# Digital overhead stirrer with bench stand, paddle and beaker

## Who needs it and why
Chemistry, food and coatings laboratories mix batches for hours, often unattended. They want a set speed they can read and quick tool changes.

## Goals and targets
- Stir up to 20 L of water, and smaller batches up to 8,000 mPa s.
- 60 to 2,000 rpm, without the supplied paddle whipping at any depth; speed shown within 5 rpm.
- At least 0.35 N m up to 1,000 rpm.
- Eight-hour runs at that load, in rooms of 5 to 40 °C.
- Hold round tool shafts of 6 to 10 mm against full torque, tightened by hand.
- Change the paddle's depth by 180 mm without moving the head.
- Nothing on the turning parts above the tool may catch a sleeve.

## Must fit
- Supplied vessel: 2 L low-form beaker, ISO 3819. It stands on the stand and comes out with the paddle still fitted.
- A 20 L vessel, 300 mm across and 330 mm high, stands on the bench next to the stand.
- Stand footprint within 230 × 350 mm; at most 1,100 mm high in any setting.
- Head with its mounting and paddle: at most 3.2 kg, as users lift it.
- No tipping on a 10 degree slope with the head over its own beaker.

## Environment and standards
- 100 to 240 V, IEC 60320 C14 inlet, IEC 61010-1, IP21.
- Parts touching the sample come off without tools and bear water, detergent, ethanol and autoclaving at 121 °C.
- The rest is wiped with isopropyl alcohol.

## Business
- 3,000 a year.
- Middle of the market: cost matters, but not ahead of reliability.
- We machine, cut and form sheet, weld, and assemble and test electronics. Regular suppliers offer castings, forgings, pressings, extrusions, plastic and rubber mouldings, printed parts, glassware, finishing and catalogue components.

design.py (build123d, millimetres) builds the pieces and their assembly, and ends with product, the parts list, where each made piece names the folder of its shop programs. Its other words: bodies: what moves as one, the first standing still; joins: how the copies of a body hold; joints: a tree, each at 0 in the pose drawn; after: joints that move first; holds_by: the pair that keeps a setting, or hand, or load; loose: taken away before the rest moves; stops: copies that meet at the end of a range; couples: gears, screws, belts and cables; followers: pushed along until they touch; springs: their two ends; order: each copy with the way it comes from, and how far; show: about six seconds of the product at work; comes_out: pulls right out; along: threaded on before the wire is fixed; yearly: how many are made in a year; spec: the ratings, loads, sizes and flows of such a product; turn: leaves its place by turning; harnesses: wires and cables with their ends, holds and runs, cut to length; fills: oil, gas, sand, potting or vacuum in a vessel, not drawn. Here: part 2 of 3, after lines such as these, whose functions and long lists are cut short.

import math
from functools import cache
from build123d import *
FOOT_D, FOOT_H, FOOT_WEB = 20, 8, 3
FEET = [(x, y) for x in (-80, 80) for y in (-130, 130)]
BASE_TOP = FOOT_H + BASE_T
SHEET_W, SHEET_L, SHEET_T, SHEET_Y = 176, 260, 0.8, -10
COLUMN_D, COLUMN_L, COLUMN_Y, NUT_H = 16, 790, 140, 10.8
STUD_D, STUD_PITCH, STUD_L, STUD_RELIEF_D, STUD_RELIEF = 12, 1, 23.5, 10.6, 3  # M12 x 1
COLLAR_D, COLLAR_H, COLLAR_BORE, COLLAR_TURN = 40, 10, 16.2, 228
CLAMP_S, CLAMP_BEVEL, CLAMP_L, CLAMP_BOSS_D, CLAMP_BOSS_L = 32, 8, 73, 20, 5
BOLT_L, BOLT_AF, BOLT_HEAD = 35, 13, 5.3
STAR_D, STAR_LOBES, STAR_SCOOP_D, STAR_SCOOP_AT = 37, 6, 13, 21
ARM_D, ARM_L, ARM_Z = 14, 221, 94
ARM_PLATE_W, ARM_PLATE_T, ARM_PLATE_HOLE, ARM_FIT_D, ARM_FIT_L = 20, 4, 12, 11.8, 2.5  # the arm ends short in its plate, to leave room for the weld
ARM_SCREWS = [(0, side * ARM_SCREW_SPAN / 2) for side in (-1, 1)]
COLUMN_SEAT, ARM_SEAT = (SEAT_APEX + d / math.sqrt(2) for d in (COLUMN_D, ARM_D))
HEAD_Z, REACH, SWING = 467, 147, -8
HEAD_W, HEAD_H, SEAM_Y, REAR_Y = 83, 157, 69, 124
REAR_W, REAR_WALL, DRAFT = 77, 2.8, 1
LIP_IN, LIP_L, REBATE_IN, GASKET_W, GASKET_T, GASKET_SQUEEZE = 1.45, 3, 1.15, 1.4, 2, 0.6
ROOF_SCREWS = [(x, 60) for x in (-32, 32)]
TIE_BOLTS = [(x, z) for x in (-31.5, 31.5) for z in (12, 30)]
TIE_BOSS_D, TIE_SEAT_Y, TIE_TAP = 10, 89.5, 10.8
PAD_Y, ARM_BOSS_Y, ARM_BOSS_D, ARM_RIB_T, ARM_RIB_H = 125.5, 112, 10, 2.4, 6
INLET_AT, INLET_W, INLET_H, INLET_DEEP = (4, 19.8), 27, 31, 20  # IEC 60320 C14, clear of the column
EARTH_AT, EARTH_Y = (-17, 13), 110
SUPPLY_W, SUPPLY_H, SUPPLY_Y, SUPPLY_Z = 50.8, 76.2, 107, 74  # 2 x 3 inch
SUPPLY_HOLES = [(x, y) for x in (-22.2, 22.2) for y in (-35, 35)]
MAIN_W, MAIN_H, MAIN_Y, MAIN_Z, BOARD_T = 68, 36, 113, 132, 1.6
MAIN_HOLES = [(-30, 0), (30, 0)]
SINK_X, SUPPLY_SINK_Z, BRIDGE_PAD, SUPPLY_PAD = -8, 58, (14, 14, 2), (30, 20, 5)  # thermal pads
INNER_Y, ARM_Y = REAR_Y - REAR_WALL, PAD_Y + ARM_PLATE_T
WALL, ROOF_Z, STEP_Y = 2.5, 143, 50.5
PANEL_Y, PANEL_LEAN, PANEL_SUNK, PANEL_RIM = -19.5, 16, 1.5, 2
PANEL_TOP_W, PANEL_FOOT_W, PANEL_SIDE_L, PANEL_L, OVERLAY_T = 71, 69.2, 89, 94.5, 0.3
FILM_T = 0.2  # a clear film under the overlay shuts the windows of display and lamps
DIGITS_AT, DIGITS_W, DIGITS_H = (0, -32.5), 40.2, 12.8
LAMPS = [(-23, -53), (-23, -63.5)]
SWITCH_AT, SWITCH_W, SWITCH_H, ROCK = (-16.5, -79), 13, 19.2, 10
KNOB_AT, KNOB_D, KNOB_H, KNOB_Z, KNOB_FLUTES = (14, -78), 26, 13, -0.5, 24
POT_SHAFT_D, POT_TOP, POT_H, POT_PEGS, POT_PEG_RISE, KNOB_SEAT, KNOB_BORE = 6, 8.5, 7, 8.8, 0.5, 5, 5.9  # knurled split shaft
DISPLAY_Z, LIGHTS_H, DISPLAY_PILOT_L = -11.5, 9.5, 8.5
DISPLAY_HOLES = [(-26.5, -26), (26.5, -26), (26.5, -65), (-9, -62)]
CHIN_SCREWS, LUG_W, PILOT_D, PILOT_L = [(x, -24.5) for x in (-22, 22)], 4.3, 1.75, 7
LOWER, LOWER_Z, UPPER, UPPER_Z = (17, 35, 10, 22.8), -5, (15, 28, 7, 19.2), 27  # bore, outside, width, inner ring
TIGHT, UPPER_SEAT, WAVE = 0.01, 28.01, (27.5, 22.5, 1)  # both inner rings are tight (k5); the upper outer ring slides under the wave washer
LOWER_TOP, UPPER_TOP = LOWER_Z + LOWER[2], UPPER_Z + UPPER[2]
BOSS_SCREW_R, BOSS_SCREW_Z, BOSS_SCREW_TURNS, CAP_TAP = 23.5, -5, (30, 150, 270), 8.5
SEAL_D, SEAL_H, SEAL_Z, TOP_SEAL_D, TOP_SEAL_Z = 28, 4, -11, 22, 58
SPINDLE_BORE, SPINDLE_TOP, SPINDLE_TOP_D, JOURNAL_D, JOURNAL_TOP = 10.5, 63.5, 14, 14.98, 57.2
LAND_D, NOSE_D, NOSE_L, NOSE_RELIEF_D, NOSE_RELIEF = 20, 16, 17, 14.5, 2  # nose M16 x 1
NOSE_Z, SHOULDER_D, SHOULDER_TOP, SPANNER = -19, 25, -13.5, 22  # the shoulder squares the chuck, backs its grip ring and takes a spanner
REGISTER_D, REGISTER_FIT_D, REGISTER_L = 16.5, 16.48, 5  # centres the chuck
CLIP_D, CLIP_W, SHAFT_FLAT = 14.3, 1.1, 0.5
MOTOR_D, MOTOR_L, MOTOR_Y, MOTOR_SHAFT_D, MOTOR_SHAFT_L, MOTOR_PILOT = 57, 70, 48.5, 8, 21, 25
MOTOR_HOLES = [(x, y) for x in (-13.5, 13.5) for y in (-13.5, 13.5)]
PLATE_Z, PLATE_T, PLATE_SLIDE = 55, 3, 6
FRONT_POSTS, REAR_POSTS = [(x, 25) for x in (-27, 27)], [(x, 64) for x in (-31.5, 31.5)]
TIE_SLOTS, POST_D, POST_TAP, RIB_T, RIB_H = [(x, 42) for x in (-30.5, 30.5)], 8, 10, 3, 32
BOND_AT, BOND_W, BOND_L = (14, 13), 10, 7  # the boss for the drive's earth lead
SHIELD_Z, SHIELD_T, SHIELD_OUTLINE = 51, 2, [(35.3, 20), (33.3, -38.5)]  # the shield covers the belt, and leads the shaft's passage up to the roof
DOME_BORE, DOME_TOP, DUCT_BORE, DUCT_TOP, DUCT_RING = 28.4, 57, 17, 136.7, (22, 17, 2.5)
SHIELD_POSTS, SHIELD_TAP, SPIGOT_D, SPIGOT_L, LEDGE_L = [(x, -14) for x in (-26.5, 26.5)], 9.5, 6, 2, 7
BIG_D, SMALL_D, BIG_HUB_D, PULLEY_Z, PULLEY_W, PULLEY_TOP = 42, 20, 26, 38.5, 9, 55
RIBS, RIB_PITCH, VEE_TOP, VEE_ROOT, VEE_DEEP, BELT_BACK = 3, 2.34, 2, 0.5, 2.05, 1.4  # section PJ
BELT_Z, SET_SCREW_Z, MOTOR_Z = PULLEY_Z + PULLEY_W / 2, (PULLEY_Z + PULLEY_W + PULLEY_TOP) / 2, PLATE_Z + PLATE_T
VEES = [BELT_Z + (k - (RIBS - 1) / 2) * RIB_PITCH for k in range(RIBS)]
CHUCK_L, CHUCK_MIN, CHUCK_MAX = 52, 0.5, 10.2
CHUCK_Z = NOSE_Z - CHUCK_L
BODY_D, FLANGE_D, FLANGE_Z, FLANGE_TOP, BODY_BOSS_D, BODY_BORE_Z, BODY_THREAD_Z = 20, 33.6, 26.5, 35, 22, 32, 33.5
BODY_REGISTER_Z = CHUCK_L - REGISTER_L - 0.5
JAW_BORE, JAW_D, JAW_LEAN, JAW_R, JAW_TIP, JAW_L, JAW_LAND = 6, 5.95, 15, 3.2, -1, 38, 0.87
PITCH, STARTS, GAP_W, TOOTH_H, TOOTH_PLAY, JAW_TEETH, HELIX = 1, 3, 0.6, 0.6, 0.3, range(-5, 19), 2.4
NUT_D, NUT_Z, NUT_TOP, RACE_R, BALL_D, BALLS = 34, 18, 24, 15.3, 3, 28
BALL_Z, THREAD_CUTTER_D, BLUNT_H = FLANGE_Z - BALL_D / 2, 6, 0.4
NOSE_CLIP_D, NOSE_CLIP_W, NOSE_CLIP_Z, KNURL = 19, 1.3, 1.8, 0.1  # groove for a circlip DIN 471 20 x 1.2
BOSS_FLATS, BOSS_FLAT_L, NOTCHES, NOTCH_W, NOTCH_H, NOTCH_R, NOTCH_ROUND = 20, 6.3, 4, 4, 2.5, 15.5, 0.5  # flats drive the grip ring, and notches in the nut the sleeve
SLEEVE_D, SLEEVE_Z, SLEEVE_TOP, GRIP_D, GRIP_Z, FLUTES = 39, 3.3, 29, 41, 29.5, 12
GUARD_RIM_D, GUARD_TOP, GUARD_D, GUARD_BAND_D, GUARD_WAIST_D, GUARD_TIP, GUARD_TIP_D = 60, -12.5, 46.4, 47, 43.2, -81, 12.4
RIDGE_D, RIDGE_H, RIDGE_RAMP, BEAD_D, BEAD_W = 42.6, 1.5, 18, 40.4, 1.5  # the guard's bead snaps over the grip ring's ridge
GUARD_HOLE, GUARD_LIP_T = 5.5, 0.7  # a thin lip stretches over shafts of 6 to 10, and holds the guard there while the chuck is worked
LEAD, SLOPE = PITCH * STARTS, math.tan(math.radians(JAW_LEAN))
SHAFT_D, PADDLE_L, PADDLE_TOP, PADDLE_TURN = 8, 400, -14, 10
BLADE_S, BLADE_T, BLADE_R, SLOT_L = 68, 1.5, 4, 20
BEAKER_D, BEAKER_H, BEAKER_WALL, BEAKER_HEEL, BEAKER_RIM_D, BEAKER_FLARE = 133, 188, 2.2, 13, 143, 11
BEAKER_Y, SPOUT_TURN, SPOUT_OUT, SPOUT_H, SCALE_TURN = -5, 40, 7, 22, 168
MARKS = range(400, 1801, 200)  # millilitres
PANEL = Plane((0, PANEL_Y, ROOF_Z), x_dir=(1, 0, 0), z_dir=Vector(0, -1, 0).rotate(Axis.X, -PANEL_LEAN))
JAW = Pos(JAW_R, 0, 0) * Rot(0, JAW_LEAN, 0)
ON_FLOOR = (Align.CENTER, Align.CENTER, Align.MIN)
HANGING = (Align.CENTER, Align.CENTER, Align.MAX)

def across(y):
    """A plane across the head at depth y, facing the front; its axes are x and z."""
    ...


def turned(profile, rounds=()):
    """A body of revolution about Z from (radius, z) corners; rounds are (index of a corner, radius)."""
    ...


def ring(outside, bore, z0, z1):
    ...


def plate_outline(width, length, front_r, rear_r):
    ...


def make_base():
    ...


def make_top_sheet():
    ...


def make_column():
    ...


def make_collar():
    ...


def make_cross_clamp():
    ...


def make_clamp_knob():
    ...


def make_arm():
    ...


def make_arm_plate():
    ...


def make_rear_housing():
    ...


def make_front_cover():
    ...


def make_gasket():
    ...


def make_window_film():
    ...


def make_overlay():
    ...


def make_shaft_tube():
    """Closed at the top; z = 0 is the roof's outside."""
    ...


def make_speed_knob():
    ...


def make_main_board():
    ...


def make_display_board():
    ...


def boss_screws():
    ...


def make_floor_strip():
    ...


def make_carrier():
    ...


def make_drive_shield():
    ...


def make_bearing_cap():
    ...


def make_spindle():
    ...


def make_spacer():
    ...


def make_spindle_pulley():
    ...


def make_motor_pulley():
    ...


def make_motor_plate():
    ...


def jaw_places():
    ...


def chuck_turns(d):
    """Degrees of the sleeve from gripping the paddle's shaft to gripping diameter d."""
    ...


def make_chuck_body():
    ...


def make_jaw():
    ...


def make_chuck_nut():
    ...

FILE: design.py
def make_chuck_sleeve():
    r, seat, bore = SLEEVE_D / 2, NUT_D / 2 - KNURL / 2, BODY_D / 2 + 0.15
    with BuildPart() as sleeve:
        add(turned([(bore, SLEEVE_Z), (r - 0.4, SLEEVE_Z), (r, SLEEVE_TOP), (seat + 0.6, SLEEVE_TOP), (seat + 0.5, NUT_TOP), (seat, NUT_TOP - 0.5), (seat, NUT_Z),
                    (seat - 1, NUT_Z), (seat - 1.2, SLEEVE_Z + 2.5), (bore, SLEEVE_Z + 2.5)], [(1, 5), (8, 2.5)]))
        with BuildSketch(Plane.XY.offset(NUT_Z)), PolarLocations(seat - 0.9, NOTCHES):  # lugs in the nut's notches
            Rectangle(1.2, NOTCH_W - 0.1, align=(Align.MIN, Align.CENTER))
        extrude(amount=NOTCH_H - NOTCH_ROUND, taper=DRAFT)
        with PolarLocations(r + 1.8, FLUTES), Locations(Pos(0, 0, SLEEVE_TOP - 3) * Rot(0, 1.5, 0)):
            Cone(2.8, 2.4, SLEEVE_TOP - 3, align=HANGING, mode=Mode.SUBTRACT)
    return sleeve.part


def ridge_ramp(r):
    """The height of the ramp above the grip ring's ridge, at radius r."""
    return GRIP_Z + RIDGE_H + (RIDGE_D / 2 - r) / math.tan(math.radians(RIDGE_RAMP))


def make_grip_ring():
    r, hub, lean = GRIP_D / 2, BODY_BOSS_D / 2 - KNURL / 2, math.radians(JAW_LEAN)
    stop = JAW_L / math.cos(lean) - (hub + 0.5 - JAW_R) * SLOPE - chuck_turns(CHUCK_MAX) / 360 * LEAD * (1 + SLOPE ** 2)  # the open jaws' tails meet the hub
    with BuildPart() as grip:
        add(turned([(r - 2.4, GRIP_Z), (RIDGE_D / 2, GRIP_Z), (RIDGE_D / 2, GRIP_Z + RIDGE_H), (r, ridge_ramp(r)), (r - 0.25, CHUCK_L), (hub, CHUCK_L), (hub, CHUCK_L - 5.5),
                    (hub + 0.4, CHUCK_L - 6), (hub + 0.5, stop), (hub + 2.2, stop - 0.35), (hub + 2.3, CHUCK_L - 2.5), (r - 2.7, CHUCK_L - 2.5)], [(4, 4), (11, 1.5)]))
        with Locations((0, 0, CHUCK_L)), PolarLocations(BOSS_FLATS / 2 + 0.05, 2, 90):
            Box(1.5, BODY_BOSS_D / 2, BOSS_FLAT_L - 0.8, align=(Align.MIN, Align.CENTER, Align.MAX))
        with PolarLocations(r + 1.8, FLUTES), Locations(Pos(0, 0, ridge_ramp(r) + 2 * BEAD_W) * Rot(0, -1.2, 0)):
            Cone(2.2, 2.9, CHUCK_L - GRIP_Z, align=ON_FLOOR, mode=Mode.SUBTRACT)
    return grip.part


def make_guard():
    rim, wide, band, waist, tip, hole, bead = (d / 2 for d in (GUARD_RIM_D, GUARD_D, GUARD_BAND_D, GUARD_WAIST_D, GUARD_TIP_D, GUARD_HOLE, BEAD_D))
    grip, groove, clear = GRIP_D / 2 + 0.3, RIDGE_D / 2 + 0.1, SLEEVE_D / 2 + 0.3
    step, catch, throat, heel, lip = CHUCK_Z + GRIP_Z, CHUCK_Z + ridge_ramp(bead), GUARD_TOP - 9, GUARD_TIP + 14, GUARD_TIP + GUARD_LIP_T
    outside = [(hole, GUARD_TIP), (tip, GUARD_TIP), (waist - 0.3, heel), (waist, step - 3), (band, step - 1), (band, step + RIDGE_H), (wide - 0.2, catch), (wide, throat), (rim, GUARD_TOP)]
    inside = [(rim - 2.2, GUARD_TOP), (grip + 0.3, throat), (grip, catch + 2 * BEAD_W), (bead, catch + BEAD_W), (bead, catch), (groove, CHUCK_Z + ridge_ramp(groove)), (groove, step),
              (clear, step), (clear - 0.3, heel + 0.6), (tip - 1, lip), (hole, lip)]
    return turned(outside + inside, [(2, 10), (7, 5), (10, 6), (17, 8)])


# ---- Paddle and beaker

def make_paddle_shaft():
    r, length = SHAFT_D / 2, PADDLE_L - BLADE_S + SLOT_L
    with BuildPart() as shaft:
        add(turned([(0, 0), (r - 0.5, 0), (r, 0.5), (r, length - 0.5), (r - 0.5, length), (0, length)]))
        Box(2 * SHAFT_D, BLADE_T + 0.1, SLOT_L, align=ON_FLOOR, mode=Mode.SUBTRACT)
    return shaft.part


def make_blade():
    with BuildPart() as blade:
        extrude(plate_outline(BLADE_S, BLADE_S, BLADE_R, BLADE_R), BLADE_T)
    return blade.part


def beaker_profile(inset):
    r = BEAKER_D / 2 - inset
    return [(0, inset), (r, inset), (r, BEAKER_H - BEAKER_FLARE), (BEAKER_RIM_D / 2 - 1.1 * inset, BEAKER_H)]


def make_beaker():
    def vessel(inset):
        with BuildPart() as body:
            add(turned([*beaker_profile(inset), (0, BEAKER_H)], [(1, BEAKER_HEEL - inset), (2, 15 + inset)]))
            with BuildSketch(Plane.XY.offset(BEAKER_H - SPOUT_H)), Locations((BEAKER_D / 2 - 14, 0)):
                Circle(12 - 1.25 * inset)
            with BuildSketch(Plane.XY.offset(BEAKER_H)), Locations((BEAKER_RIM_D / 2 + SPOUT_OUT - 14, 0)):
                Circle(14 - 1.25 * inset)
            loft()
        return body.part

    with BuildPart() as beaker:
        add(vessel(0))
        add(vessel(BEAKER_WALL), mode=Mode.SUBTRACT)
        for ml in MARKS:
            z = BEAKER_WALL + 1 + 1000 * ml / (math.pi * (BEAKER_D / 2 - BEAKER_WALL) ** 2)
            with BuildSketch(Plane.XZ.rotated((0, 0, SCALE_TURN - SPOUT_TURN))), Locations((BEAKER_D / 2, z)):
                Rectangle(0.3, 0.8)
            revolve(axis=Axis.Z, revolution_arc=8 if ml % 400 else 15, mode=Mode.SUBTRACT)
    return beaker.part


# ---- Bought parts

def screw(d, length, head_d, head_h, socket=0):
    """A cap screw with a socket of that size, or else a pan head screw."""
    with BuildPart() as part:
        crown = 0.1 * d if socket else 0.5 * head_h
        add(turned([(0, -length), (0.39 * d, -length), (d / 2, 0.12 * d - length), (d / 2, 0), (head_d / 2, 0), (head_d / 2, head_h - crown),
                    (head_d / 2 - crown, head_h), (0, head_h)]))
        with BuildSketch(Plane.XY.offset(head_h)):
            if socket:
                RegularPolygon(socket / 2, 6, major_radius=False)
            else:
                Rectangle(d, d / 4)
                Rectangle(d / 4, d)
        extrude(amount=-0.55 * head_h, mode=Mode.SUBTRACT)
    return part.part


def sunk_screw(d, length, socket, head_d=0):
    """A countersunk screw, or a set screw if it has no head."""
    head = [(d / 2, (d - head_d) / 2), (head_d / 2, 0)] if head_d else [(d / 2, 0)]
    with BuildPart() as part:
        add(turned([(0, -length), (0.39 * d, -length), (d / 2, 0.12 * d - length), *head, (0, 0)]))
        with BuildSketch():
            RegularPolygon(socket / 2, 6, major_radius=False)
        extrude(amount=-0.45 * d, mode=Mode.SUBTRACT)
    return part.part


def hexagon(flats, height, bore=0):
    r, edge = flats / math.sqrt(3), flats / 16
    with BuildPart() as part:
        with BuildSketch():
            RegularPolygon(flats / 2, 6, major_radius=False)
        extrude(amount=height)
        add(turned([(bore / 2, 0), (flats / 2, 0), (r + 0.1, edge), (r + 0.1, height - edge), (flats / 2, height), (bore / 2, height)]), mode=Mode.INTERSECT)
    return part.part


def make_clamp_bolt():
    with BuildPart() as bolt:
        add(hexagon(BOLT_AF, BOLT_HEAD))
        add(turned([(0, -BOLT_L), (3.4, -BOLT_L), (4, 0.6 - BOLT_L), (4, 0), (0, 0)]))
    return bolt.part


def make_foot():
    r = FOOT_D / 2
    return turned([(2.1, FOOT_H), (r, FOOT_H), (r - 0.7, 0), (4.5, 0), (4.5, FOOT_H - FOOT_WEB), (2.1, FOOT_H - FOOT_WEB)], [(2, 1)])


def bearing_rings(size):
    bore, outside, width, inner = size
    return ring(inner, bore, 0, width), ring(outside, inner + 0.5, 0, width)


def make_seal(outside, shaft):
    r, lip = outside / 2, shaft / 2 - 0.2
    return turned([(lip + 0.5, 0), (r, 0), (r, SEAL_H), (r - 1, SEAL_H), (r - 1, 1), (lip + 1.3, 1), (lip + 1.3, 3.2), (lip + 0.3, 3.2), (lip, 2.5)])


def make_circlip(groove, width):
    with BuildPart() as clip:
        add(ring(groove + 4.4, groove, 0, width - 0.1))
        Box(2, groove, 2 * width, align=(Align.CENTER, Align.MIN, Align.CENTER), mode=Mode.SUBTRACT)
    return clip.part


def make_belt():
    big, small = BIG_D / 2, SMALL_D / 2
    rise = (big - small) / MOTOR_Y
    run = math.sqrt(1 - rise ** 2)
    half, rib = RIBS * RIB_PITCH / 2, VEE_DEEP - 0.4
    tip = VEE_TOP / 2 - (VEE_TOP - VEE_ROOT) / 2 * rib / VEE_DEEP
    ribs = [p for z in VEES for p in ((-big, z - VEE_TOP / 2), (rib - big, z - tip), (rib - big, z + tip), (-big, z + VEE_TOP / 2))]
    a, b = (big * run, big * rise), (small * run, MOTOR_Y + small * rise)
    with BuildPart() as belt:
        with BuildLine() as path:
            RadiusArc((0, -big), a, -big)
            Line(a, b)
            ThreePointArc(b, (0, MOTOR_Y + small), (-b[0], b[1]))
            Line((-b[0], b[1]), (-a[0], a[1]))
            RadiusArc((-a[0], a[1]), (0, -big), -big)
        with BuildSketch(Plane.YZ):
            Polygon((-big - BELT_BACK, BELT_Z - half), (-big, BELT_Z - half), *ribs, (-big, BELT_Z + half), (-big - BELT_BACK, BELT_Z + half), align=None)
        sweep(path=path.wire())
    return belt.part


def make_motor():
    with BuildPart() as motor:
        Cylinder(MOTOR_D / 2, MOTOR_L, align=ON_FLOOR)
        chamfer(motor.edges().sort_by(Axis.Z)[-1], 2)
        Cylinder(MOTOR_PILOT / 2, 2, align=HANGING)
        Hole(MOTOR_SHAFT_D / 2 + 0.02, 30)
        with Locations(*MOTOR_HOLES):
            Hole(2, 7)  # M4
    return motor.part


def make_motor_shaft():
    r = MOTOR_SHAFT_D / 2 - 0.01
    with BuildPart() as shaft:
        add(turned([(0, -MOTOR_SHAFT_L), (r, -MOTOR_SHAFT_L), (r, 29.9), (0, 29.9)]))
        with Locations((r - SHAFT_FLAT, 0, -3)):
            Box(2, MOTOR_SHAFT_D, MOTOR_SHAFT_L, align=(Align.MIN, Align.CENTER, Align.MAX), mode=Mode.SUBTRACT)
    return shaft.part


SUPPLY_SOCKET, SUPPLY_SOCKET_H = 33, 11  # the mains socket is at the lower end, the 24 V socket at the upper


def make_supply():
    with BuildPart() as supply:
        Box(SUPPLY_W, SUPPLY_H, BOARD_T, align=ON_FLOOR)
        with Locations(*SUPPLY_HOLES):
            Hole(1.6)
        Box(SUPPLY_W - 6, SUPPLY_H - 24, 24, align=ON_FLOOR)
        with Locations((0, -SUPPLY_SOCKET), (0, SUPPLY_SOCKET)):
            Box(12, 8.5, SUPPLY_SOCKET_H, align=ON_FLOOR)
    return supply.part


INLET_TABS, TAB_L = {"L": (7, -2), "N": (-7, -2), "E": (0, 4)}, 7


def make_inlet():
    with BuildPart() as inlet:
        Box(INLET_W + 4, INLET_H + 4, 2, align=HANGING)
        with BuildSketch():
            RectangleRounded(INLET_W, INLET_H, 1)
        extrude(amount=INLET_DEEP)
        with Locations((0, 0, REAR_WALL + 0.05)):  # barbs
            Wedge(INLET_W + 1.2, 4, 10, 0.6, 0, INLET_W + 0.6, 10, rotation=(90, 0, 0), align=(Align.CENTER, Align.MIN, Align.CENTER))
        with BuildSketch(Plane.XY.offset(-2)) as mouth:
            with Locations((0, 5.5)):
                Rectangle(24.5, 16.5)
            chamfer(mouth.vertices().group_by(Axis.Y)[-1], 4.5)
            with Locations((-7, 3.5), (7, 3.5), (0, 7.5)):
                Rectangle(2, 4, mode=Mode.SUBTRACT)
        extrude(amount=17, mode=Mode.SUBTRACT)
        with Locations((0, -9.5, -2)):  # fuse drawer
            Box(22, 9, 0.6, align=HANGING)
        with Locations(*[(x, y, INLET_DEEP) for x, y in INLET_TABS.values()]):
            Box(0.8, 4.8, TAB_L, align=ON_FLOOR)
    return inlet.part


SWITCH_DEEP, SWITCH_TABS, ROCKER_W, ROCKER_H = 11, (-3.5, 3.5), 9.6, 14
STEM_D, STEM_L, STEM_BORE, PLUNGER_D, PLUNGER_L = 3.8, 7, 2.4, 2.2, 6.2  # the rocker's stem guides the plunger
SPRING_WIRE, SPRING_COILS, SPRING_FREE, SPRING_L = 0.35, 8, 6.5, 4.8  # behind the plunger, and as wide
CONTACT_Z, CONTACT_W, CONTACT_L, CONTACT_T, CONTACT_LUG, EAR_H, CHAMBER_DEEP = -9, 4.6, 4.8, 0.4, 1.2, 3.5, 10  # the contact tips on a ridge, as far as the rocker
PLUNGER_REACH = (-CONTACT_Z * math.cos(math.radians(ROCK)) - CONTACT_T - PLUNGER_D / 2) / math.cos(math.radians(2 * ROCK)) + PLUNGER_D / 2
SPRING_Z = PLUNGER_L - PLUNGER_REACH
CONTACT_ON, CONTACT_OFF = (Pos(0, 0, CONTACT_Z) * Rot(tilt, 0, 0) for tilt in (ROCK, -ROCK))


def make_switch():
    grip = OVERLAY_T + FILM_T + WALL
    with BuildPart() as switch:
        Box(SWITCH_W + 2, SWITCH_H + 1.8, 2, align=ON_FLOOR)
        Box(SWITCH_W - 0.2, SWITCH_H - 0.2, SWITCH_DEEP, align=HANGING)
        with Locations((0, 0, -grip - 0.05)):  # barbs
            Wedge(6, 4, SWITCH_H + 0.8, 0, 0.5, 6, SWITCH_H + 0.3, rotation=(-90, 0, 0), align=(Align.CENTER, Align.MIN, Align.CENTER))
        with Locations((0, 0, 2)):
            Box(ROCKER_W + 0.4, ROCKER_H + 1.6, 6, align=HANGING, mode=Mode.SUBTRACT)
        Cylinder(1.05, ROCKER_W + 2.4, rotation=(0, 90, 0), mode=Mode.SUBTRACT)
        with Locations(*[(0, y, -SWITCH_DEEP) for y in SWITCH_TABS]):
            Box(4.8, 0.8, 6, align=HANGING)
        Box(CONTACT_W + 0.4, 2 * CONTACT_L + 1, CHAMBER_DEEP, align=HANGING, mode=Mode.SUBTRACT)
        Box(CONTACT_W + 2 * CONTACT_LUG + 0.4, CONTACT_LUG + 0.2, 0.2 - CONTACT_Z, align=HANGING, mode=Mode.SUBTRACT)  # slots for the contact's lugs
        with Locations(CONTACT_ON * Pos(0, SWITCH_TABS[0])):  # the fixed contact, metal of the first tab, drawn as one with the case
            Cylinder(1, 1, align=HANGING)
        with Locations(CONTACT_OFF):  # the ridge, metal of the second tab, likewise
            Box(CONTACT_W, SWITCH_TABS[1], 1.2, align=(Align.CENTER, Align.MIN, Align.MAX))
    return switch.part


def make_rocker():
    half = ROCKER_H / 2
    heel = (half * math.sin(math.radians(ROCK)) - 4) / math.cos(math.radians(ROCK))  # meets the floor of its well at each end
    with BuildPart() as rocker:
        with BuildSketch(Plane.YZ):
            Polygon((-half, heel), (half, heel), (half, 4), (0, 3), (-half, 4), align=None)
        extrude(amount=ROCKER_W / 2, both=True)
        Cylinder(1, ROCKER_W + 2.2, rotation=(0, 90, 0))
        Cylinder(STEM_D / 2, STEM_L, align=HANGING)
        with Locations((0, 0, SPRING_Z + SPRING_L)):
            Cylinder(STEM_BORE / 2, SPRING_L + PLUNGER_L, align=HANGING, mode=Mode.SUBTRACT)
    return rocker.part


def make_switch_plunger():
    r = PLUNGER_D / 2
    with BuildPart() as plunger:
        Cylinder(r, PLUNGER_L - r, align=HANGING)
        with Locations((0, 0, r - PLUNGER_L)):
            Sphere(r)
    return plunger.part


def make_switch_contact():
    ear = (CONTACT_OFF.inverse() * Rot(ROCK, 0, 0) * Pos(0, STEM_D / 2, -STEM_L)).position.Y  # the stem meets the ear, and so forces a stuck contact open
    with BuildPart() as contact:
        with BuildSketch(Plane.YZ):
            Polygon((-CONTACT_L, 0), (ear + CONTACT_T, 0), (ear + CONTACT_T, EAR_H), (ear, EAR_H), (ear, CONTACT_T), (-CONTACT_L, CONTACT_T), align=None)
        extrude(amount=CONTACT_W / 2, both=True)
        Box(CONTACT_W + 2 * CONTACT_LUG, CONTACT_LUG, CONTACT_T, align=ON_FLOOR)
    return contact.part


def make_pot():
    with BuildPart() as pot:
        Box(10, 11, POT_H, align=ON_FLOOR)
        with Locations((0, 0, POT_H)):
            Hole(POT_SHAFT_D / 2 + 0.03, POT_H - 1)
    return pot.part


def make_pot_shaft():
    with BuildPart() as shaft:
        add(ring(POT_SHAFT_D, 0, 1.05, POT_TOP - DISPLAY_Z))
        with Locations((0, 0, POT_TOP - DISPLAY_Z)):
            Box(1, 2 * POT_SHAFT_D, KNOB_SEAT + 2, align=HANGING, mode=Mode.SUBTRACT)
    return shaft.part


def make_digits():
    with BuildPart() as digits:
        Box(DIGITS_W, DIGITS_H, LIGHTS_H, align=ON_FLOOR)
        with BuildSketch(Plane.XY.offset(LIGHTS_H)), GridLocations(10.16, 0, 4, 1):
            with GridLocations(0, 4.6, 1, 3):
                Rectangle(3.8, 0.9)
            with GridLocations(5.2, 4.6, 2, 2):
                Rectangle(0.9, 3.8)
        extrude(amount=-0.2, mode=Mode.SUBTRACT)
    return digits.part


def make_lamp():
    dome = LIGHTS_H - 4.5
    return turned([(0, 0), (2, 0), (2, dome), (1.5, dome), (1.5, LIGHTS_H), (0, LIGHTS_H)], [(4, 1.4)])


# ---- Assembly

HEAD = Pos(0, COLUMN_Y, HEAD_Z) * Rot(0, 0, SWING) * Pos(COLUMN_SEAT + ARM_SEAT, -REACH, 0)
FACE = HEAD * Location(PANEL)
CHUCK = HEAD * Pos(0, 0, CHUCK_Z)
CLAMP = HEAD * Pos(-ARM_SEAT, REACH, ARM_Z)
MOTOR = HEAD * Pos(0, MOTOR_Y, MOTOR_Z)
SWITCH = FACE * Pos(*SWITCH_AT, OVERLAY_T + FILM_T - PANEL_SUNK)
ROCKER = SWITCH * Rot(-ROCK, 0, 0)
PADDLE = HEAD * Rot(0, 0, PADDLE_TURN) * Pos(0, 0, PADDLE_TOP - PADDLE_L + BLADE_S)
COLLAR = Pos(0, COLUMN_Y, HEAD_Z + ARM_Z - CLAMP_S / 2 - COLLAR_H) * Rot(0, 0, COLLAR_TURN)
BEAKER = Pos(0, BEAKER_Y, BASE_TOP + SHEET_T) * Rot(0, 0, SPOUT_TURN)
KNOBS = [CLAMP * Pos(side * (seat + d / 2 + BOLT_L), 0, 0) * Rot(0, side * 90, 0) * Rot(0, 0, 180 / STAR_LOBES)
         for side, seat, d in ((-1, COLUMN_SEAT, COLUMN_D), (1, ARM_SEAT, ARM_D))]
FLIP, SIDEWAYS = Rot(180, 0, 0), Rot(0, 90, 0)


def wall(x, y, z):
    """A place in the head that faces the front."""
    return HEAD * Location(across(y)) * Pos(x, z)


def at(frame, x=0, y=0, z=0):
    return [round(v, 3) for v in (frame * Pos(x, y, z)).position]


def way(frame, x, y, z):
    return [round(v, 5) for v in (frame * Pos(x, y, z)).position - frame.position]


if __name__ == "__main__":
    m3_pan, m4_pan, m4_washer = screw(3, 6, 5.6, 2.4), screw(4, 8, 8, 3.1), ring(9, 4.3, 0, 0.8)
    (lower_in, lower_out), (upper_in, upper_out) = bearing_rings(LOWER), bearing_rings(UPPER)
    earth_studs = [wall(EARTH_AT[0], EARTH_Y, EARTH_AT[1]), wall(BOND_AT[0], SEAM_Y, BOND_AT[1]) * FLIP]
    assembly = Compound(children=[
        Location((0, 0, FOOT_H)) * make_base(),  # Base-1
        Location((0, SHEET_Y, BASE_TOP)) * make_top_sheet(),  # Top sheet-1
        *[Pos(x, y) * make_foot() for x, y in FEET],  # Foot
        *[Pos(x, y, FOOT_H - FOOT_WEB) * FLIP * m4_pan for x, y in FEET],  # Foot screw
        Location((0, COLUMN_Y, BASE_TOP)) * hexagon(18, NUT_H, STUD_D),  # Column nut-1
        Location((0, COLUMN_Y, BASE_TOP + NUT_H)) * make_column(),  # Column-1
        COLLAR * make_collar(),  # Collar-1
        COLLAR * Pos(COLUMN_D / 2 + 12, 0, COLLAR_H / 2) * SIDEWAYS * sunk_screw(6, 12, 3),  # Collar screw-1
        CLAMP * make_cross_clamp(),  # Cross clamp-1
        *[place * make_clamp_knob() for place in KNOBS],  # Clamp knob
        *[place * make_clamp_bolt() for place in KNOBS],  # Clamp bolt
        wall(0, ARM_Y - ARM_FIT_L, ARM_Z) * FLIP * make_arm(),  # Arm-1
        wall(0, PAD_Y, ARM_Z) * FLIP * make_arm_plate(),  # Arm plate-1
        *[wall(x, ARM_Y, ARM_Z + z) * FLIP * sunk_screw(5, 12, 3, 11.2) for x, z in ARM_SCREWS],  # Arm screw
        HEAD * make_rear_housing(),  # Rear housing-1
        wall(INLET_AT[0], REAR_Y, INLET_AT[1]) * make_inlet(),  # Inlet-1
        *[place * ring(8, 4.3, 0, 1) for place in earth_studs],  # Earth washer
        *[place * Pos(0, 0, 1) * m4_pan for place in earth_studs],  # Earth screw
        wall(0, SUPPLY_Y, SUPPLY_SINK_Z) * Box(*SUPPLY_PAD, align=HANGING),  # Supply pad-1
        wall(0, SUPPLY_Y, SUPPLY_Z) * make_supply(),  # Power supply-1
        *[wall(x, SUPPLY_Y - BOARD_T, SUPPLY_Z + z) * m3_pan for x, z in SUPPLY_HOLES],  # Supply screw
        wall(SINK_X, MAIN_Y, MAIN_Z) * Box(*BRIDGE_PAD, align=HANGING),  # Thermal pad-1
        wall(0, MAIN_Y, MAIN_Z) * make_main_board(),  # Main board-1
        *[wall(x, MAIN_Y - BOARD_T, MAIN_Z + z) * m3_pan for x, z in MAIN_HOLES],  # Main board screw
        HEAD * make_carrier(),  # Carrier-1
        *[wall(x, TIE_SEAT_Y, z) * FLIP * screw(4, 30, 7, 4, 3) for x, z in TIE_BOLTS],  # Carrier screw
        HEAD * make_floor_strip(),  # Floor strip-1
        HEAD * make_spindle(),  # Spindle-1
        HEAD * Pos(0, 0, LOWER_Z) * lower_in,  # Lower bearing inner-1
        HEAD * Pos(0, 0, LOWER_Z) * lower_out,  # Lower bearing outer-1
        HEAD * make_spacer(),  # Spacer-1
        HEAD * Pos(0, 0, UPPER_Z) * upper_in,  # Upper bearing inner-1
        HEAD * Pos(0, 0, UPPER_Z) * upper_out,  # Upper bearing outer-1
        HEAD * Pos(0, 0, UPPER_TOP) * ring(*WAVE[:2], 0, WAVE[2]),  # Wave washer-1
        HEAD * make_bearing_cap(),  # Bearing cap-1
        HEAD * Pos(0, 0, SEAL_Z) * make_seal(SEAL_D, LAND_D),  # Lip seal-1
        *[HEAD * Pos(x, y, BOSS_SCREW_Z) * FLIP * screw(3, 12, 5.5, 3, 2.5) for x, y in boss_screws()],  # Cap screw
        HEAD * make_spindle_pulley(),  # Spindle pulley-1
        HEAD * Pos(JOURNAL_D / 2 - SHAFT_FLAT + 6, 0, SET_SCREW_Z) * SIDEWAYS * sunk_screw(4, 6, 2),  # Set screw-1
        HEAD * Pos(0, 0, PULLEY_TOP) * make_circlip(CLIP_D, CLIP_W),  # Circlip-1
        HEAD * make_drive_shield(),  # Drive shield-1
        HEAD * Pos(0, 0, TOP_SEAL_Z) * make_seal(TOP_SEAL_D, SPINDLE_TOP_D),  # Top seal-1
        HEAD * Pos(0, 0, DUCT_TOP) * ring(*DUCT_RING[:2], 0, DUCT_RING[2]),  # Roof gasket-1
        *[HEAD * Pos(x, y, SHIELD_Z + SHIELD_T) * screw(3, 10, 5.6, 2.4) for x, y in SHIELD_POSTS],  # Shield screw
        HEAD * Pos(0, 0, PLATE_Z) * make_motor_plate(),  # Motor plate-1
        *[HEAD * Pos(x, y, MOTOR_Z) * m4_washer for x, y in FRONT_POSTS + REAR_POSTS],  # Plate washer
        *[HEAD * Pos(x, y, MOTOR_Z + 0.8) * screw(4, 12, 7, 4, 3) for x, y in FRONT_POSTS + REAR_POSTS],  # Plate screw
        MOTOR * make_motor(),  # Motor-1
        MOTOR * make_motor_shaft(),  # Motor shaft-1
        *[MOTOR * Pos(x, y, -PLATE_T) * FLIP * m4_pan for x, y in MOTOR_HOLES],  # Motor screw
        HEAD * Pos(0, MOTOR_Y, 0) * make_motor_pulley(),  # Motor pulley-1
        HEAD * Pos(MOTOR_SHAFT_D / 2 - SHAFT_FLAT + 6, MOTOR_Y, SET_SCREW_Z) * SIDEWAYS * sunk_screw(4, 6, 2),  # Set screw-2
        HEAD * make_belt(),  # Belt-1
        wall(0, SEAM_Y - LIP_L + GASKET_SQUEEZE, 0) * make_gasket(),  # Gasket-1
        HEAD * make_front_cover(),  # Front cover-1
        *[HEAD * Pos(x, y, HEAD_H) * sunk_screw(3, 6, 2, 6.72) for x, y in ROOF_SCREWS],  # Roof screw
        *[HEAD * Pos(x, y, 0) * FLIP * sunk_screw(2.2, 9.5, 1.5, 4.4) for x, y in CHIN_SCREWS],  # Chin screw
        HEAD * Pos(0, 0, ROOF_Z) * make_shaft_tube(),  # Shaft tube-1
        FACE * Pos(0, 0, -PANEL_SUNK) * make_window_film(),  # Window film-1
        FACE * Pos(0, 0, FILM_T - PANEL_SUNK) * make_overlay(),  # Overlay-1
        FACE * Pos(0, 0, DISPLAY_Z - BOARD_T) * make_display_board(),  # Display board-1
        *[FACE * Pos(x, y, DISPLAY_Z - BOARD_T) * FLIP * screw(2.9, 9.5, 5.5, 2.4) for x, y in DISPLAY_HOLES],  # Display screw
        FACE * Pos(*DIGITS_AT, DISPLAY_Z) * make_digits(),  # LED display-1
        FACE * Pos(*LAMPS[0], DISPLAY_Z) * make_lamp(),  # Overload lamp-1
        FACE * Pos(*LAMPS[1], DISPLAY_Z) * make_lamp(),  # Power lamp-1
        FACE * Pos(*KNOB_AT, DISPLAY_Z) * make_pot(),  # Potentiometer-1
        FACE * Pos(*KNOB_AT, DISPLAY_Z) * make_pot_shaft(),  # Potentiometer shaft-1
        FACE * Pos(*KNOB_AT, KNOB_Z) * make_speed_knob(),  # Speed knob-1
        SWITCH * make_switch(),  # Power switch-1
        ROCKER * make_rocker(),  # Rocker-1
        ROCKER * Pos(0, 0, SPRING_Z) * ring(PLUNGER_D, PLUNGER_D - 2 * SPRING_WIRE, 0, SPRING_L),  # Switch spring-1
        ROCKER * Pos(0, 0, SPRING_Z) * make_switch_plunger(),  # Switch plunger-1
        SWITCH * CONTACT_ON * make_switch_contact(),  # Switch contact-1
        CHUCK * make_chuck_body(),  # Chuck body-1
        *[CHUCK * place * make_jaw() for place in jaw_places()],  # Jaw
        *[CHUCK * place * Pos(0, 0, BALL_Z) * Sphere(BALL_D / 2) for place in PolarLocations(RACE_R, BALLS)],  # Ball
        CHUCK * make_chuck_nut(),  # Chuck nut-1
        CHUCK * make_chuck_sleeve(),  # Chuck sleeve-1
        CHUCK * Pos(0, 0, NOSE_CLIP_Z) * make_circlip(NOSE_CLIP_D, NOSE_CLIP_W),  # Nose circlip-1
        CHUCK * make_grip_ring(),  # Grip ring-1
        HEAD * make_guard(),  # Chuck guard-1
        PADDLE * Pos(0, 0, -SLOT_L) * make_paddle_shaft(),  # Paddle shaft-1
        PADDLE * Pos(0, BLADE_T / 2, -BLADE_S / 2) * Rot(90, 0, 0) * make_blade(),  # Blade-1
        BEAKER * make_beaker(),  # Beaker-1
    ])


def copies(name, count):
    return [f"{name}-{k + 1}" for k in range(count)]


def made(name, material, finish, **more):
    return {name: {"folder": name.lower().replace(" ", "_"), "material": material, "finish": finish, **more}}


def bought(name, what, finish=None, **more):
    return {name: {"bought": what, **({"finish": finish} if finish else {}), **more}}


def thread(male, d, pitch, start, end):
    return {"male": male, "d": d, "pitch": pitch, "from": start, "to": end}


def put(names, frame=None, side=None, travel=30, **more):
    step = {"put": [names] if isinstance(names, str) else names, **more}
    return {**step, "from": way(frame, *side), "travel": travel} if frame else step


def end(copy, by, frame, place, out, **more):
    return {"on": copy, "by": by, "at": at(frame, *place), "out": way(frame, *out), **more}


def plug(board, ref):
    return {"board": board + "-1", "ref": ref}


def tie(side):
    return {"tie": "Motor plate-1", "at": at(HEAD, side * (TIE_SLOTS[1][0] + 3), TIE_SLOTS[1][1], MOTOR_Z + 2.6), "along": way(HEAD, *FRONT), "after": "@drive"}


def duct_tie(side, bundle):
    return {"tie": "Drive shield-1", "at": at(HEAD, side * (DUCT_BORE / 2 + SHIELD_T + 1 + bundle / 2), 0, 84), "along": UP, "after": "@drive"}


def wires(first, second, size, amps, nets, colours):
    """Pin for pin, in the order of the nets."""
    return [[net, f"{first}.{k}", f"{second}.{k}", f"{size} {colour}", amps] for k, (net, colour) in enumerate(zip(nets.split(), colours.split()), 1)]


def act(name, joint, grip, place, hold, by, *curve):
    return {"act": name, "joint": joint, "from": curve[0][0], "to": curve[-1][0], "grip": grip, "at": place, "hold": hold, "by": by, "curve": curve, "source": "worked"}


GREY, STEEL, BLUE = "#c3cecd", "stainless steel 304", "#3f8fc0 plastic"
WORLD, UP, DOWN, FRONT, REAR, LEFT, RIGHT = Pos(0, 0, 0), (0, 0, 1), (0, 0, -1), (0, -1, 0), (0, 1, 0), (-1, 0, 0), (1, 0, 0)
MOTOR_UNIT = "brushless DC motor 57 mm, 24 V, 5000 rpm unloaded, 0.23 Nm at 5 A, with Hall sensors and a thermistor in its winding"
SWITCH_UNIT = f"snap-in rocker switch 21 x 15, 250 V 6 A, operating force 4 N, with its compression spring, wire {SPRING_WIRE}, {SPRING_COILS} active coils, free length {SPRING_FREE}, 3 N/mm"
POT_UNIT = "rotary potentiometer 9 mm, 10k, 300 degrees, knurled split shaft 6 x 20"
OPEN, SHUT, JAW_RATE = chuck_turns(CHUCK_MAX), chuck_turns(CHUCK_MIN), LEAD / 360 / math.cos(math.radians(JAW_LEAN))
LOOSE, RAISED, GUARD_OFF, PADDLE_OUT, PADDLE_UP = -360, 180, -60, -75, GUARD_TIP - (PADDLE_TOP - PADDLE_L + BLADE_S)
ROUND, LOWERED, COLLAR_DOWN = [-180, 180], -250, BASE_TOP + NUT_H - COLLAR.position.Z
INLET, SUPPLY = wall(INLET_AT[0], REAR_Y - INLET_DEEP, INLET_AT[1]), wall(0, SUPPLY_Y - SUPPLY_SOCKET_H, SUPPLY_Z)
JAWS = [(f"jaw {k + 1}", f"Jaw-{k + 1}", CHUCK * place * JAW) for k, place in enumerate(jaw_places())]

product = {
    "name": "Digital overhead stirrer, 20 L",
    "yearly": 3000,
    "pieces": {
        **made("Base", "mild steel S235", GREY + " paint"),
        **made("Top sheet", STEEL, STEEL),

        **made("Column", STEEL, "chrome", threads=[thread(True, STUD_D, STUD_PITCH, [0, 0, -STUD_L], [0, 0, -STUD_RELIEF])]),
        **made("Collar", "stainless steel 303", STEEL),
        **made("Cross clamp", "aluminium 6061-T6", "black paint"),
        **made("Clamp knob", "bakelite", "black plastic"),
        **made("Arm", STEEL, STEEL),
        **made("Arm plate", STEEL, STEEL),
        **made("Rear housing", "aluminium A380", "#d0d6d6 paint"),
        **made("Front cover", "PC-ABS V0", GREY + " plastic"),
        **made("Window film", "PET", "clear"),
        **made("Overlay", "PET", "#eef0f0 plastic"),
        **made("Shaft tube", "PC-ABS V0", GREY + " plastic"),
        **made("Speed knob", "ABS", "#d5dcdc plastic"),
        **made("Main board", "FR4", "green plastic"),
        **made("Display board", "FR4", "green plastic"),
        **made("Carrier", "aluminium A380", "aluminium"),
        **made("Drive shield", "PBT-GF30 V0", "black plastic"),
        **made("Bearing cap", "aluminium 6061-T6", GREY + " paint"),
        **made("Spindle", "stainless steel 303", STEEL, threads=[thread(True, NOSE_D, 1, [0, 0, NOSE_Z - NOSE_L], [0, 0, NOSE_Z - REGISTER_L - NOSE_RELIEF])]),
        **made("Spacer", "aluminium 6061-T6", "aluminium"),
        **made("Spindle pulley", "aluminium 6061-T6", "aluminium"),
        **made("Motor pulley", "aluminium 6061-T6", "aluminium"),
        **made("Motor plate", "aluminium 5052-H32", "aluminium"),
        **made("Chuck body", "alloy steel 42CrMo4", "chrome", threads=[thread(False, NOSE_D, 1, [0, 0, BODY_REGISTER_Z], [0, 0, BODY_THREAD_Z])]),
        **made("Jaw", "stainless steel 420", STEEL),
        **made("Chuck nut", "alloy steel 42CrMo4", "blackened steel"),
        **made("Chuck sleeve", "PBT-GF30", BLUE),
        **made("Grip ring", "PBT-GF30", BLUE),
        **made("Chuck guard", "silicone", "clear"),  # 50 Shore A
        **made("Paddle shaft", "stainless steel 316L", "chrome"),
        **made("Blade", "stainless steel 316L", STEEL),
        **made("Beaker", "borosilicate glass 3.3", "clear"),
        **bought("Foot", "screw-on rubber foot 20 x 8", "black rubber", material="rubber"),
        **bought("Foot screw", "ISO7045 M4x8"),
        **bought("Column nut", "ISO4032 M12x1"),
        **bought("Collar screw", "ISO4026 M6x12"),
        **bought("Clamp bolt", "ISO4017 M8x35"),
        **bought("Arm screw", "ISO10642 M5x12", STEEL),
        **bought("Inlet", "snap-in mains inlet IEC 60320 C14 with 5 x 20 fuse T2A, 250 V", "black plastic", material="PA6", grams=16),
        **bought("Earth washer", "toothed lock washer DIN 6798 M4", "zinc steel", material="spring steel"),
        **bought("Earth screw", "ISO7045 M4x8"),
        **bought("Power supply", "open-frame power supply 3 x 2 inch, 100-240 V to 24 V 120 W without a fan, with over-temperature cut-out", "#2d6a3e plastic", grams=150),
        **bought("Supply pad", "self-adhesive insulating thermal pad 30 x 20 x 5", "grey rubber", material="silicone"),
        **bought("Supply screw", "ISO7045 M3x6"),
        **bought("Thermal pad", "self-adhesive insulating thermal pad 14 x 14 x 2", "grey rubber", material="silicone"),
        **bought("Main board screw", "ISO7045 M3x6"),
        **bought("Carrier screw", "ISO4762 M4x30"),
        **bought("Floor strip", "self-adhesive EPDM foam sealing strip 3 x 2", "grey rubber", material="foam"),
        **bought("Lower bearing inner", "BEARING 6003"), **bought("Lower bearing outer", "BEARING 6003"),  # both bearings are shielded and greased
        **bought("Upper bearing inner", "BEARING 6902"), **bought("Upper bearing outer", "BEARING 6902"),
        **bought("Wave washer", "bearing preload wave washer 22.5 x 27.5, 2 high when free, 40 N at 1", "blackened steel", material="spring steel", grams=0.5),  # drawn flat, as fitted
        **bought("Lip seal", "radial shaft seal 20 x 28 x 4, springless, packed with grease", "black rubber", material="rubber NBR"),
        **bought("Top seal", "radial shaft seal 14 x 22 x 4, springless, packed with grease", "black rubber", material="rubber NBR"),
        **bought("Roof gasket", "self-adhesive EPDM foam washer 17 x 22 x 2.5", "grey rubber", material="foam"),
        **bought("Shield screw", "ISO7045 M3x10"),
        **bought("Cap screw", "ISO4762 M3x12", "blackened steel"),
        **bought("Set screw", "ISO4026 M4x6"),
        **bought("Circlip", "circlip DIN 471 15 x 1", "blackened steel", material="spring steel", flexible=True),
        **bought("Plate washer", "ISO7089 M4"),
        **bought("Plate screw", "ISO4762 M4x12"),
        **bought("Motor", MOTOR_UNIT, "black paint", grams=800, threads=[thread(False, 4, 0.7, [x, y, 0], [x, y, 7]) for x, y in MOTOR_HOLES]),
        **bought("Motor shaft", MOTOR_UNIT, STEEL, grams=20),
        **bought("Motor screw", "ISO7045 M4x8"),
        **bought("Belt", "ribbed belt 3 PJ 197", "black rubber", material="rubber EPDM"),
        **bought("Gasket", "self-adhesive EPDM foam sealing strip 1.4 x 2", "grey rubber", material="foam"),
        **bought("Roof screw", "self-sealing countersunk socket screw M3 x 6, O-ring under its head", STEEL, threads=[thread(True, 3, 0.5, [0, 0, -1.9], [0, 0, -6])]),
        **bought("Chin screw", "countersunk tapping screw ISO 7050 ST2.2 x 9.5", "zinc steel", threads=[thread(True, 2.2, -0.8, [0, 0, -1.1], [0, 0, -9.5])]),
        **bought("Display screw", "TAPPING 2.9x9.5"),
        **bought("LED display", "four-digit red LED display 0.4 inch, common anode, on a 2.5 spacer", "#8c0f14 plastic", grams=5),
        **bought("Overload lamp", "red LED 3 mm on a spacer", "#4a1012 plastic", grams=0.3),
        **bought("Power lamp", "green LED 3 mm on a spacer", "#12381c plastic", grams=0.3),
        **bought("Potentiometer", POT_UNIT, "#2d6a3e plastic", grams=3), **bought("Potentiometer shaft", POT_UNIT, "black plastic", grams=1),
        **bought("Power switch", SWITCH_UNIT, "black plastic", material="PA6", grams=3), **bought("Rocker", SWITCH_UNIT, "black plastic", material="PA6", grams=1),
        **bought("Switch plunger", SWITCH_UNIT, "white plastic", material="PA6", grams=0.03), **bought("Switch contact", SWITCH_UNIT, "brass", material="brass C260", grams=0.2),
        **bought("Switch spring", SWITCH_UNIT, "zinc steel", material="spring steel", grams=0.05),
        **bought("Ball", "BALL 3"),
        **bought("Nose circlip", "circlip DIN 471 20 x 1.2", "zinc steel", material="spring steel", flexible=True),
    },
    "bodies": {
        "stand": ["Base-1"],
        "collar": ["Collar-1"],
        "collar screw": ["Collar screw-1"],
        "clamp": ["Cross clamp-1"],
        "column knob": ["Clamp knob-1", "Clamp bolt-1"],
        "arm knob": ["Clamp knob-2", "Clamp bolt-2"],
        "head": [f"{name}-1" for name in ("Rear housing", "Arm", "Arm plate", "Inlet", "Power supply", "Supply pad", "Thermal pad", "Main board", "Carrier", "Floor strip",
                                          "Lower bearing outer", "Upper bearing outer", "Wave washer", "Bearing cap", "Lip seal", "Drive shield", "Top seal", "Roof gasket",
                                          "Motor plate", "Motor", "Belt", "Gasket", "Front cover", "Shaft tube",
                                          "Window film", "Overlay", "Display board", "LED display", "Overload lamp", "Power lamp", "Potentiometer", "Power switch")]
                + [c for name, count in (("Arm screw", 2), ("Earth washer", 2), ("Earth screw", 2), ("Supply screw", 4), ("Main board screw", 2), ("Carrier screw", 4), ("Cap screw", 3),
                                         ("Shield screw", 2), ("Plate washer", 4), ("Plate screw", 4), ("Motor screw", 4), ("Roof screw", 2), ("Chin screw", 2), ("Display screw", 4))
                   for c in copies(name, count)],
        "rotor": ["Motor shaft-1", "Motor pulley-1", "Set screw-2"],
        "spindle": ["Spindle-1", "Lower bearing inner-1", "Upper bearing inner-1", "Spacer-1", "Spindle pulley-1", "Set screw-1", "Circlip-1",
                    "Chuck body-1", "Nose circlip-1", "Grip ring-1", *copies("Ball", BALLS)],  # the balls roll in grease at half the sleeve's turn
        "sleeve": ["Chuck sleeve-1", "Chuck nut-1"],
        **{name: [copy] for name, copy, _ in JAWS},
        "guard": ["Chuck guard-1"],
        "paddle": ["Paddle shaft-1", "Blade-1"],
        "dial": ["Speed knob-1", "Potentiometer shaft-1"],
        "rocker": ["Rocker-1", "Switch spring-1"],
        "plunger": ["Switch plunger-1"],
        "contact": ["Switch contact-1"],
        "beaker": ["Beaker-1"],
    },
    "joins": [  # threadlocker holds the drive's screws, the arm's screws and the spindle's nose; it has no entry
        ["Top sheet-1", "Base-1", "glue"], ["Window film-1", "Front cover-1", "glue"], ["Overlay-1", "Window film-1", "glue"],
        ["Shaft tube-1", "Front cover-1", "glue"], ["Gasket-1", "Front cover-1", "glue"], ["Floor strip-1", "Carrier-1", "glue"], ["Roof gasket-1", "Drive shield-1", "glue"],
        ["Thermal pad-1", "Rear housing-1", "glue"], ["Supply pad-1", "Rear housing-1", "glue"],
        ["Column nut-1", "Column-1", "glue"],  # drawn hard against the column's shoulder and bonded there, it is the hexagon by which the column is tightened
        ["Clamp knob-1", "Clamp bolt-1", "overmould"], ["Clamp knob-2", "Clamp bolt-2", "overmould"],
        ["Inlet-1", "Rear housing-1", "snap"], ["Power switch-1", "Front cover-1", "snap"],
        ["Lower bearing inner-1", "Spindle-1", "press"], ["Upper bearing inner-1", "Spindle-1", "press"],
        ["Lip seal-1", "Bearing cap-1", "press"], ["Top seal-1", "Drive shield-1", "press"],
        ["Grip ring-1", "Chuck body-1", "press"], ["Chuck sleeve-1", "Chuck nut-1", "press"], ["Speed knob-1", "Potentiometer shaft-1", "press"],  # on knurls, drawn plain
        *[[name + "-1", "Display board-1", "solder"] for name in ("LED display", "Overload lamp", "Power lamp", "Potentiometer")],
        ["Blade-1", "Paddle shaft-1", "weld"],  # TIG, both sides
        ["Arm plate-1", "Arm-1", "weld"],  # TIG, all round inside the plate's hole
    ],
    "joints": [
        {"name": "column screw", "type": "screw", "on": "clamp", "moves": "column knob", "at": at(KNOBS[0]), "axis": way(KNOBS[0], *DOWN), "pitch": 1.25, "range": [20 * LOOSE, 0], "comes_out": True},
        {"name": "arm screw", "type": "screw", "on": "clamp", "moves": "arm knob", "at": at(KNOBS[1]), "axis": way(KNOBS[1], *DOWN), "pitch": 1.25, "range": [20 * LOOSE, 0], "comes_out": True},
        {"name": "collar screw", "type": "screw", "on": "collar", "moves": "collar screw", "at": at(COLLAR, z=COLLAR_H / 2), "axis": way(COLLAR, *LEFT), "pitch": 1, "range": [12 * LOOSE, 0], "comes_out": True,
         "after": {"column screw": LOOSE, "height.slide": RAISED}},
        # the loose collar also turns, and comes off the top of the column after the head
        {"name": "collar", "type": "slide", "on": "stand", "moves": "collar", "at": at(COLLAR), "axis": UP, "range": [COLLAR_DOWN, RAISED],
         "after": {"collar screw": LOOSE, "column screw": LOOSE, "height.slide": RAISED}, "holds_by": ["Collar screw-1", "Column-1"]},
        # to raise the head only the column screw is loosened; collar and paddle move first only to lower or swing it
        {"name": "height", "type": "turn-slide", "on": "stand", "moves": "clamp", "at": at(CLAMP, -COLUMN_SEAT), "axis": UP, "range": {"slide": [LOWERED, 280], "turn": ROUND}, "comes_out": True,
         "after": {"column screw": LOOSE, "collar screw": LOOSE, "collar": LOWERED, "chuck": OPEN / 2, "paddle.slide": -LOWERED}, "holds_by": ["Clamp bolt-1", "Column-1"]},
        {"name": "reach", "type": "turn-slide", "on": "clamp", "moves": "head", "at": at(CLAMP, ARM_SEAT), "axis": way(HEAD, *FRONT), "range": {"slide": [ARM_Y + CLAMP_S / 2 - REACH, 220], "turn": ROUND}, "comes_out": True,
         "after": {"column screw": LOOSE, "height.slide": RAISED, "arm screw": LOOSE}, "holds_by": ["Clamp bolt-2", "Arm-1"]},
        {"name": "motor", "type": "hinge", "on": "head", "moves": "rotor", "at": at(MOTOR), "axis": DOWN},
        {"name": "spin", "type": "hinge", "on": "head", "moves": "spindle", "at": at(HEAD), "axis": DOWN},
        {"name": "guard", "type": "slide", "on": "spindle", "moves": "guard", "at": at(CHUCK), "axis": UP, "range": [GUARD_OFF, 0], "comes_out": True, "holds_by": ["Chuck guard-1", "Grip ring-1"]},
        # the thread locks itself; to open the chuck only the guard comes off, and the paddle comes out only to close it under 8
        {"name": "chuck", "type": "hinge", "on": "spindle", "moves": "sleeve", "at": at(CHUCK), "axis": UP, "range": [OPEN, SHUT], "holds_by": ["Chuck nut-1", "Jaw-1"],
         "after": {"guard": GUARD_OFF, "column screw": LOOSE, "height.slide": RAISED, "paddle.slide": PADDLE_OUT}},
        *[{"name": name, "type": "slide", "on": "spindle", "moves": name, "at": at(frame, z=NUT_Z), "axis": way(frame, *DOWN), "range": [OPEN * JAW_RATE, SHUT * JAW_RATE]} for name, _, frame in JAWS],
        # all three jaws hold the paddle; the head is raised only to take it out
        {"name": "paddle", "type": "turn-slide", "on": "spindle", "moves": "paddle", "at": at(CHUCK), "axis": UP, "range": {"slide": [PADDLE_OUT, PADDLE_UP], "turn": ROUND}, "comes_out": True,
         "after": {"column screw": LOOSE, "height.slide": RAISED, "chuck": OPEN / 2}, "holds_by": ["Jaw-1", "Paddle shaft-1"]},
        {"name": "speed", "type": "hinge", "on": "head", "moves": "dial", "at": at(FACE, *KNOB_AT), "axis": way(FACE, *DOWN), "range": [-60, 240], "holds_by": ["Potentiometer-1", "Potentiometer shaft-1"]},
        {"name": "power", "type": "hinge", "on": "head", "moves": "rocker", "at": at(SWITCH), "axis": way(SWITCH, *LEFT), "range": [-2 * ROCK, 0], "holds_by": ["Switch plunger-1", "Switch contact-1"]},
        {"name": "contact", "type": "hinge", "on": "head", "moves": "contact", "at": at(SWITCH, z=CONTACT_Z), "axis": way(SWITCH, *RIGHT), "range": [-2 * ROCK, 0]},
        {"name": "plunger", "type": "slide", "on": "rocker", "moves": "plunger", "at": at(ROCKER, z=SPRING_Z), "axis": way(ROCKER, *UP), "range": [0, 0.5]},
        # the beaker stands free, and is slid or lifted any way
        {"name": "beaker", "type": "slide", "on": "stand", "moves": "beaker", "at": at(BEAKER), "axis": FRONT, "range": [0, 200], "loose": True, "after": {"column screw": LOOSE, "height.slide": RAISED}},
    ],
    "stops": [
        {"joint": "column screw", "at": 0, "between": ["Clamp bolt-1", "Column-1"]},
        {"joint": "arm screw", "at": 0, "between": ["Clamp bolt-2", "Arm-1"]},
        {"joint": "collar screw", "at": 0, "between": ["Collar screw-1", "Column-1"]},
        {"joint": "collar", "at": COLLAR_DOWN, "between": ["Collar-1", "Column nut-1"]},
        {"joint": "collar", "at": RAISED, "between": ["Collar-1", "Cross clamp-1"]},
        {"joint": "height.slide", "at": LOWERED, "between": ["Cross clamp-1", "Collar-1"]},
        {"joint": "reach.slide", "at": ARM_Y + CLAMP_S / 2 - REACH, "between": ["Arm plate-1", "Cross clamp-1"]},
        {"joint": "guard", "at": 0, "between": ["Chuck guard-1", "Grip ring-1"]},
        {"joint": "paddle.slide", "at": PADDLE_UP, "between": ["Blade-1", "Chuck guard-1"]},
        {"joint": "chuck", "at": OPEN, "between": ["Jaw-1", "Grip ring-1"]},
        {"joint": "jaw 1", "at": SHUT * JAW_RATE, "between": ["Jaw-1", "Jaw-2"]},
    ],
    "couples": [
        {"follows": "spin", "drive": "motor", "between": ["Spindle pulley-1", "Motor pulley-1"], "belt": "Belt-1"},
        *[{"follows": name, "drive": "chuck", "ratio": JAW_RATE, "starts": STARTS, "between": [copy, "Chuck nut-1"]} for name, copy, _ in JAWS],
    ],
    "followers": [
        {"joint": "contact", "between": ["Switch contact-1", "Rocker-1"], "toward": 1},  # the plunger tips it a little before the stem meets its ear
        {"joint": "plunger", "between": ["Switch plunger-1", "Switch contact-1"], "toward": -1},
    ],
    "springs": [{"copy": "Switch spring-1", "from": ["rocker", at(ROCKER, z=SPRING_Z + SPRING_L)], "to": ["plunger", at(ROCKER, z=SPRING_Z)]}],
    "order": [
        put("Base-1"), put("Top sheet-1", WORLD, UP), put(copies("Foot", 4), WORLD, DOWN), put(copies("Foot screw", 4), WORLD, DOWN),
        {"group": "column", "steps": [put("Column-1"), put("Column nut-1", WORLD, DOWN)]}, put("@column", WORLD, UP),
        put("Collar-1", WORLD, UP, 300), put("Collar screw-1", COLLAR, RIGHT), put("Beaker-1", WORLD, UP),
        {"group": "head", "steps": [
            put("Rear housing-1"), {"group": "arm", "steps": [put("Arm-1"), put("Arm plate-1", HEAD, FRONT)]}, put("@arm", HEAD, REAR), put(copies("Arm screw", 2), HEAD, REAR),
            put("Inlet-1", HEAD, REAR, 40), put("Supply pad-1", HEAD, FRONT, 60), put("Power supply-1", HEAD, FRONT, 60), put(copies("Supply screw", 4), HEAD, FRONT, 60),
            put("Thermal pad-1", HEAD, FRONT, 70), put("Main board-1", HEAD, FRONT, 70), put(copies("Main board screw", 2), HEAD, FRONT, 70),
            put("Earth washer-1", HEAD, FRONT, 60), put("Earth screw-1", HEAD, FRONT, 70),
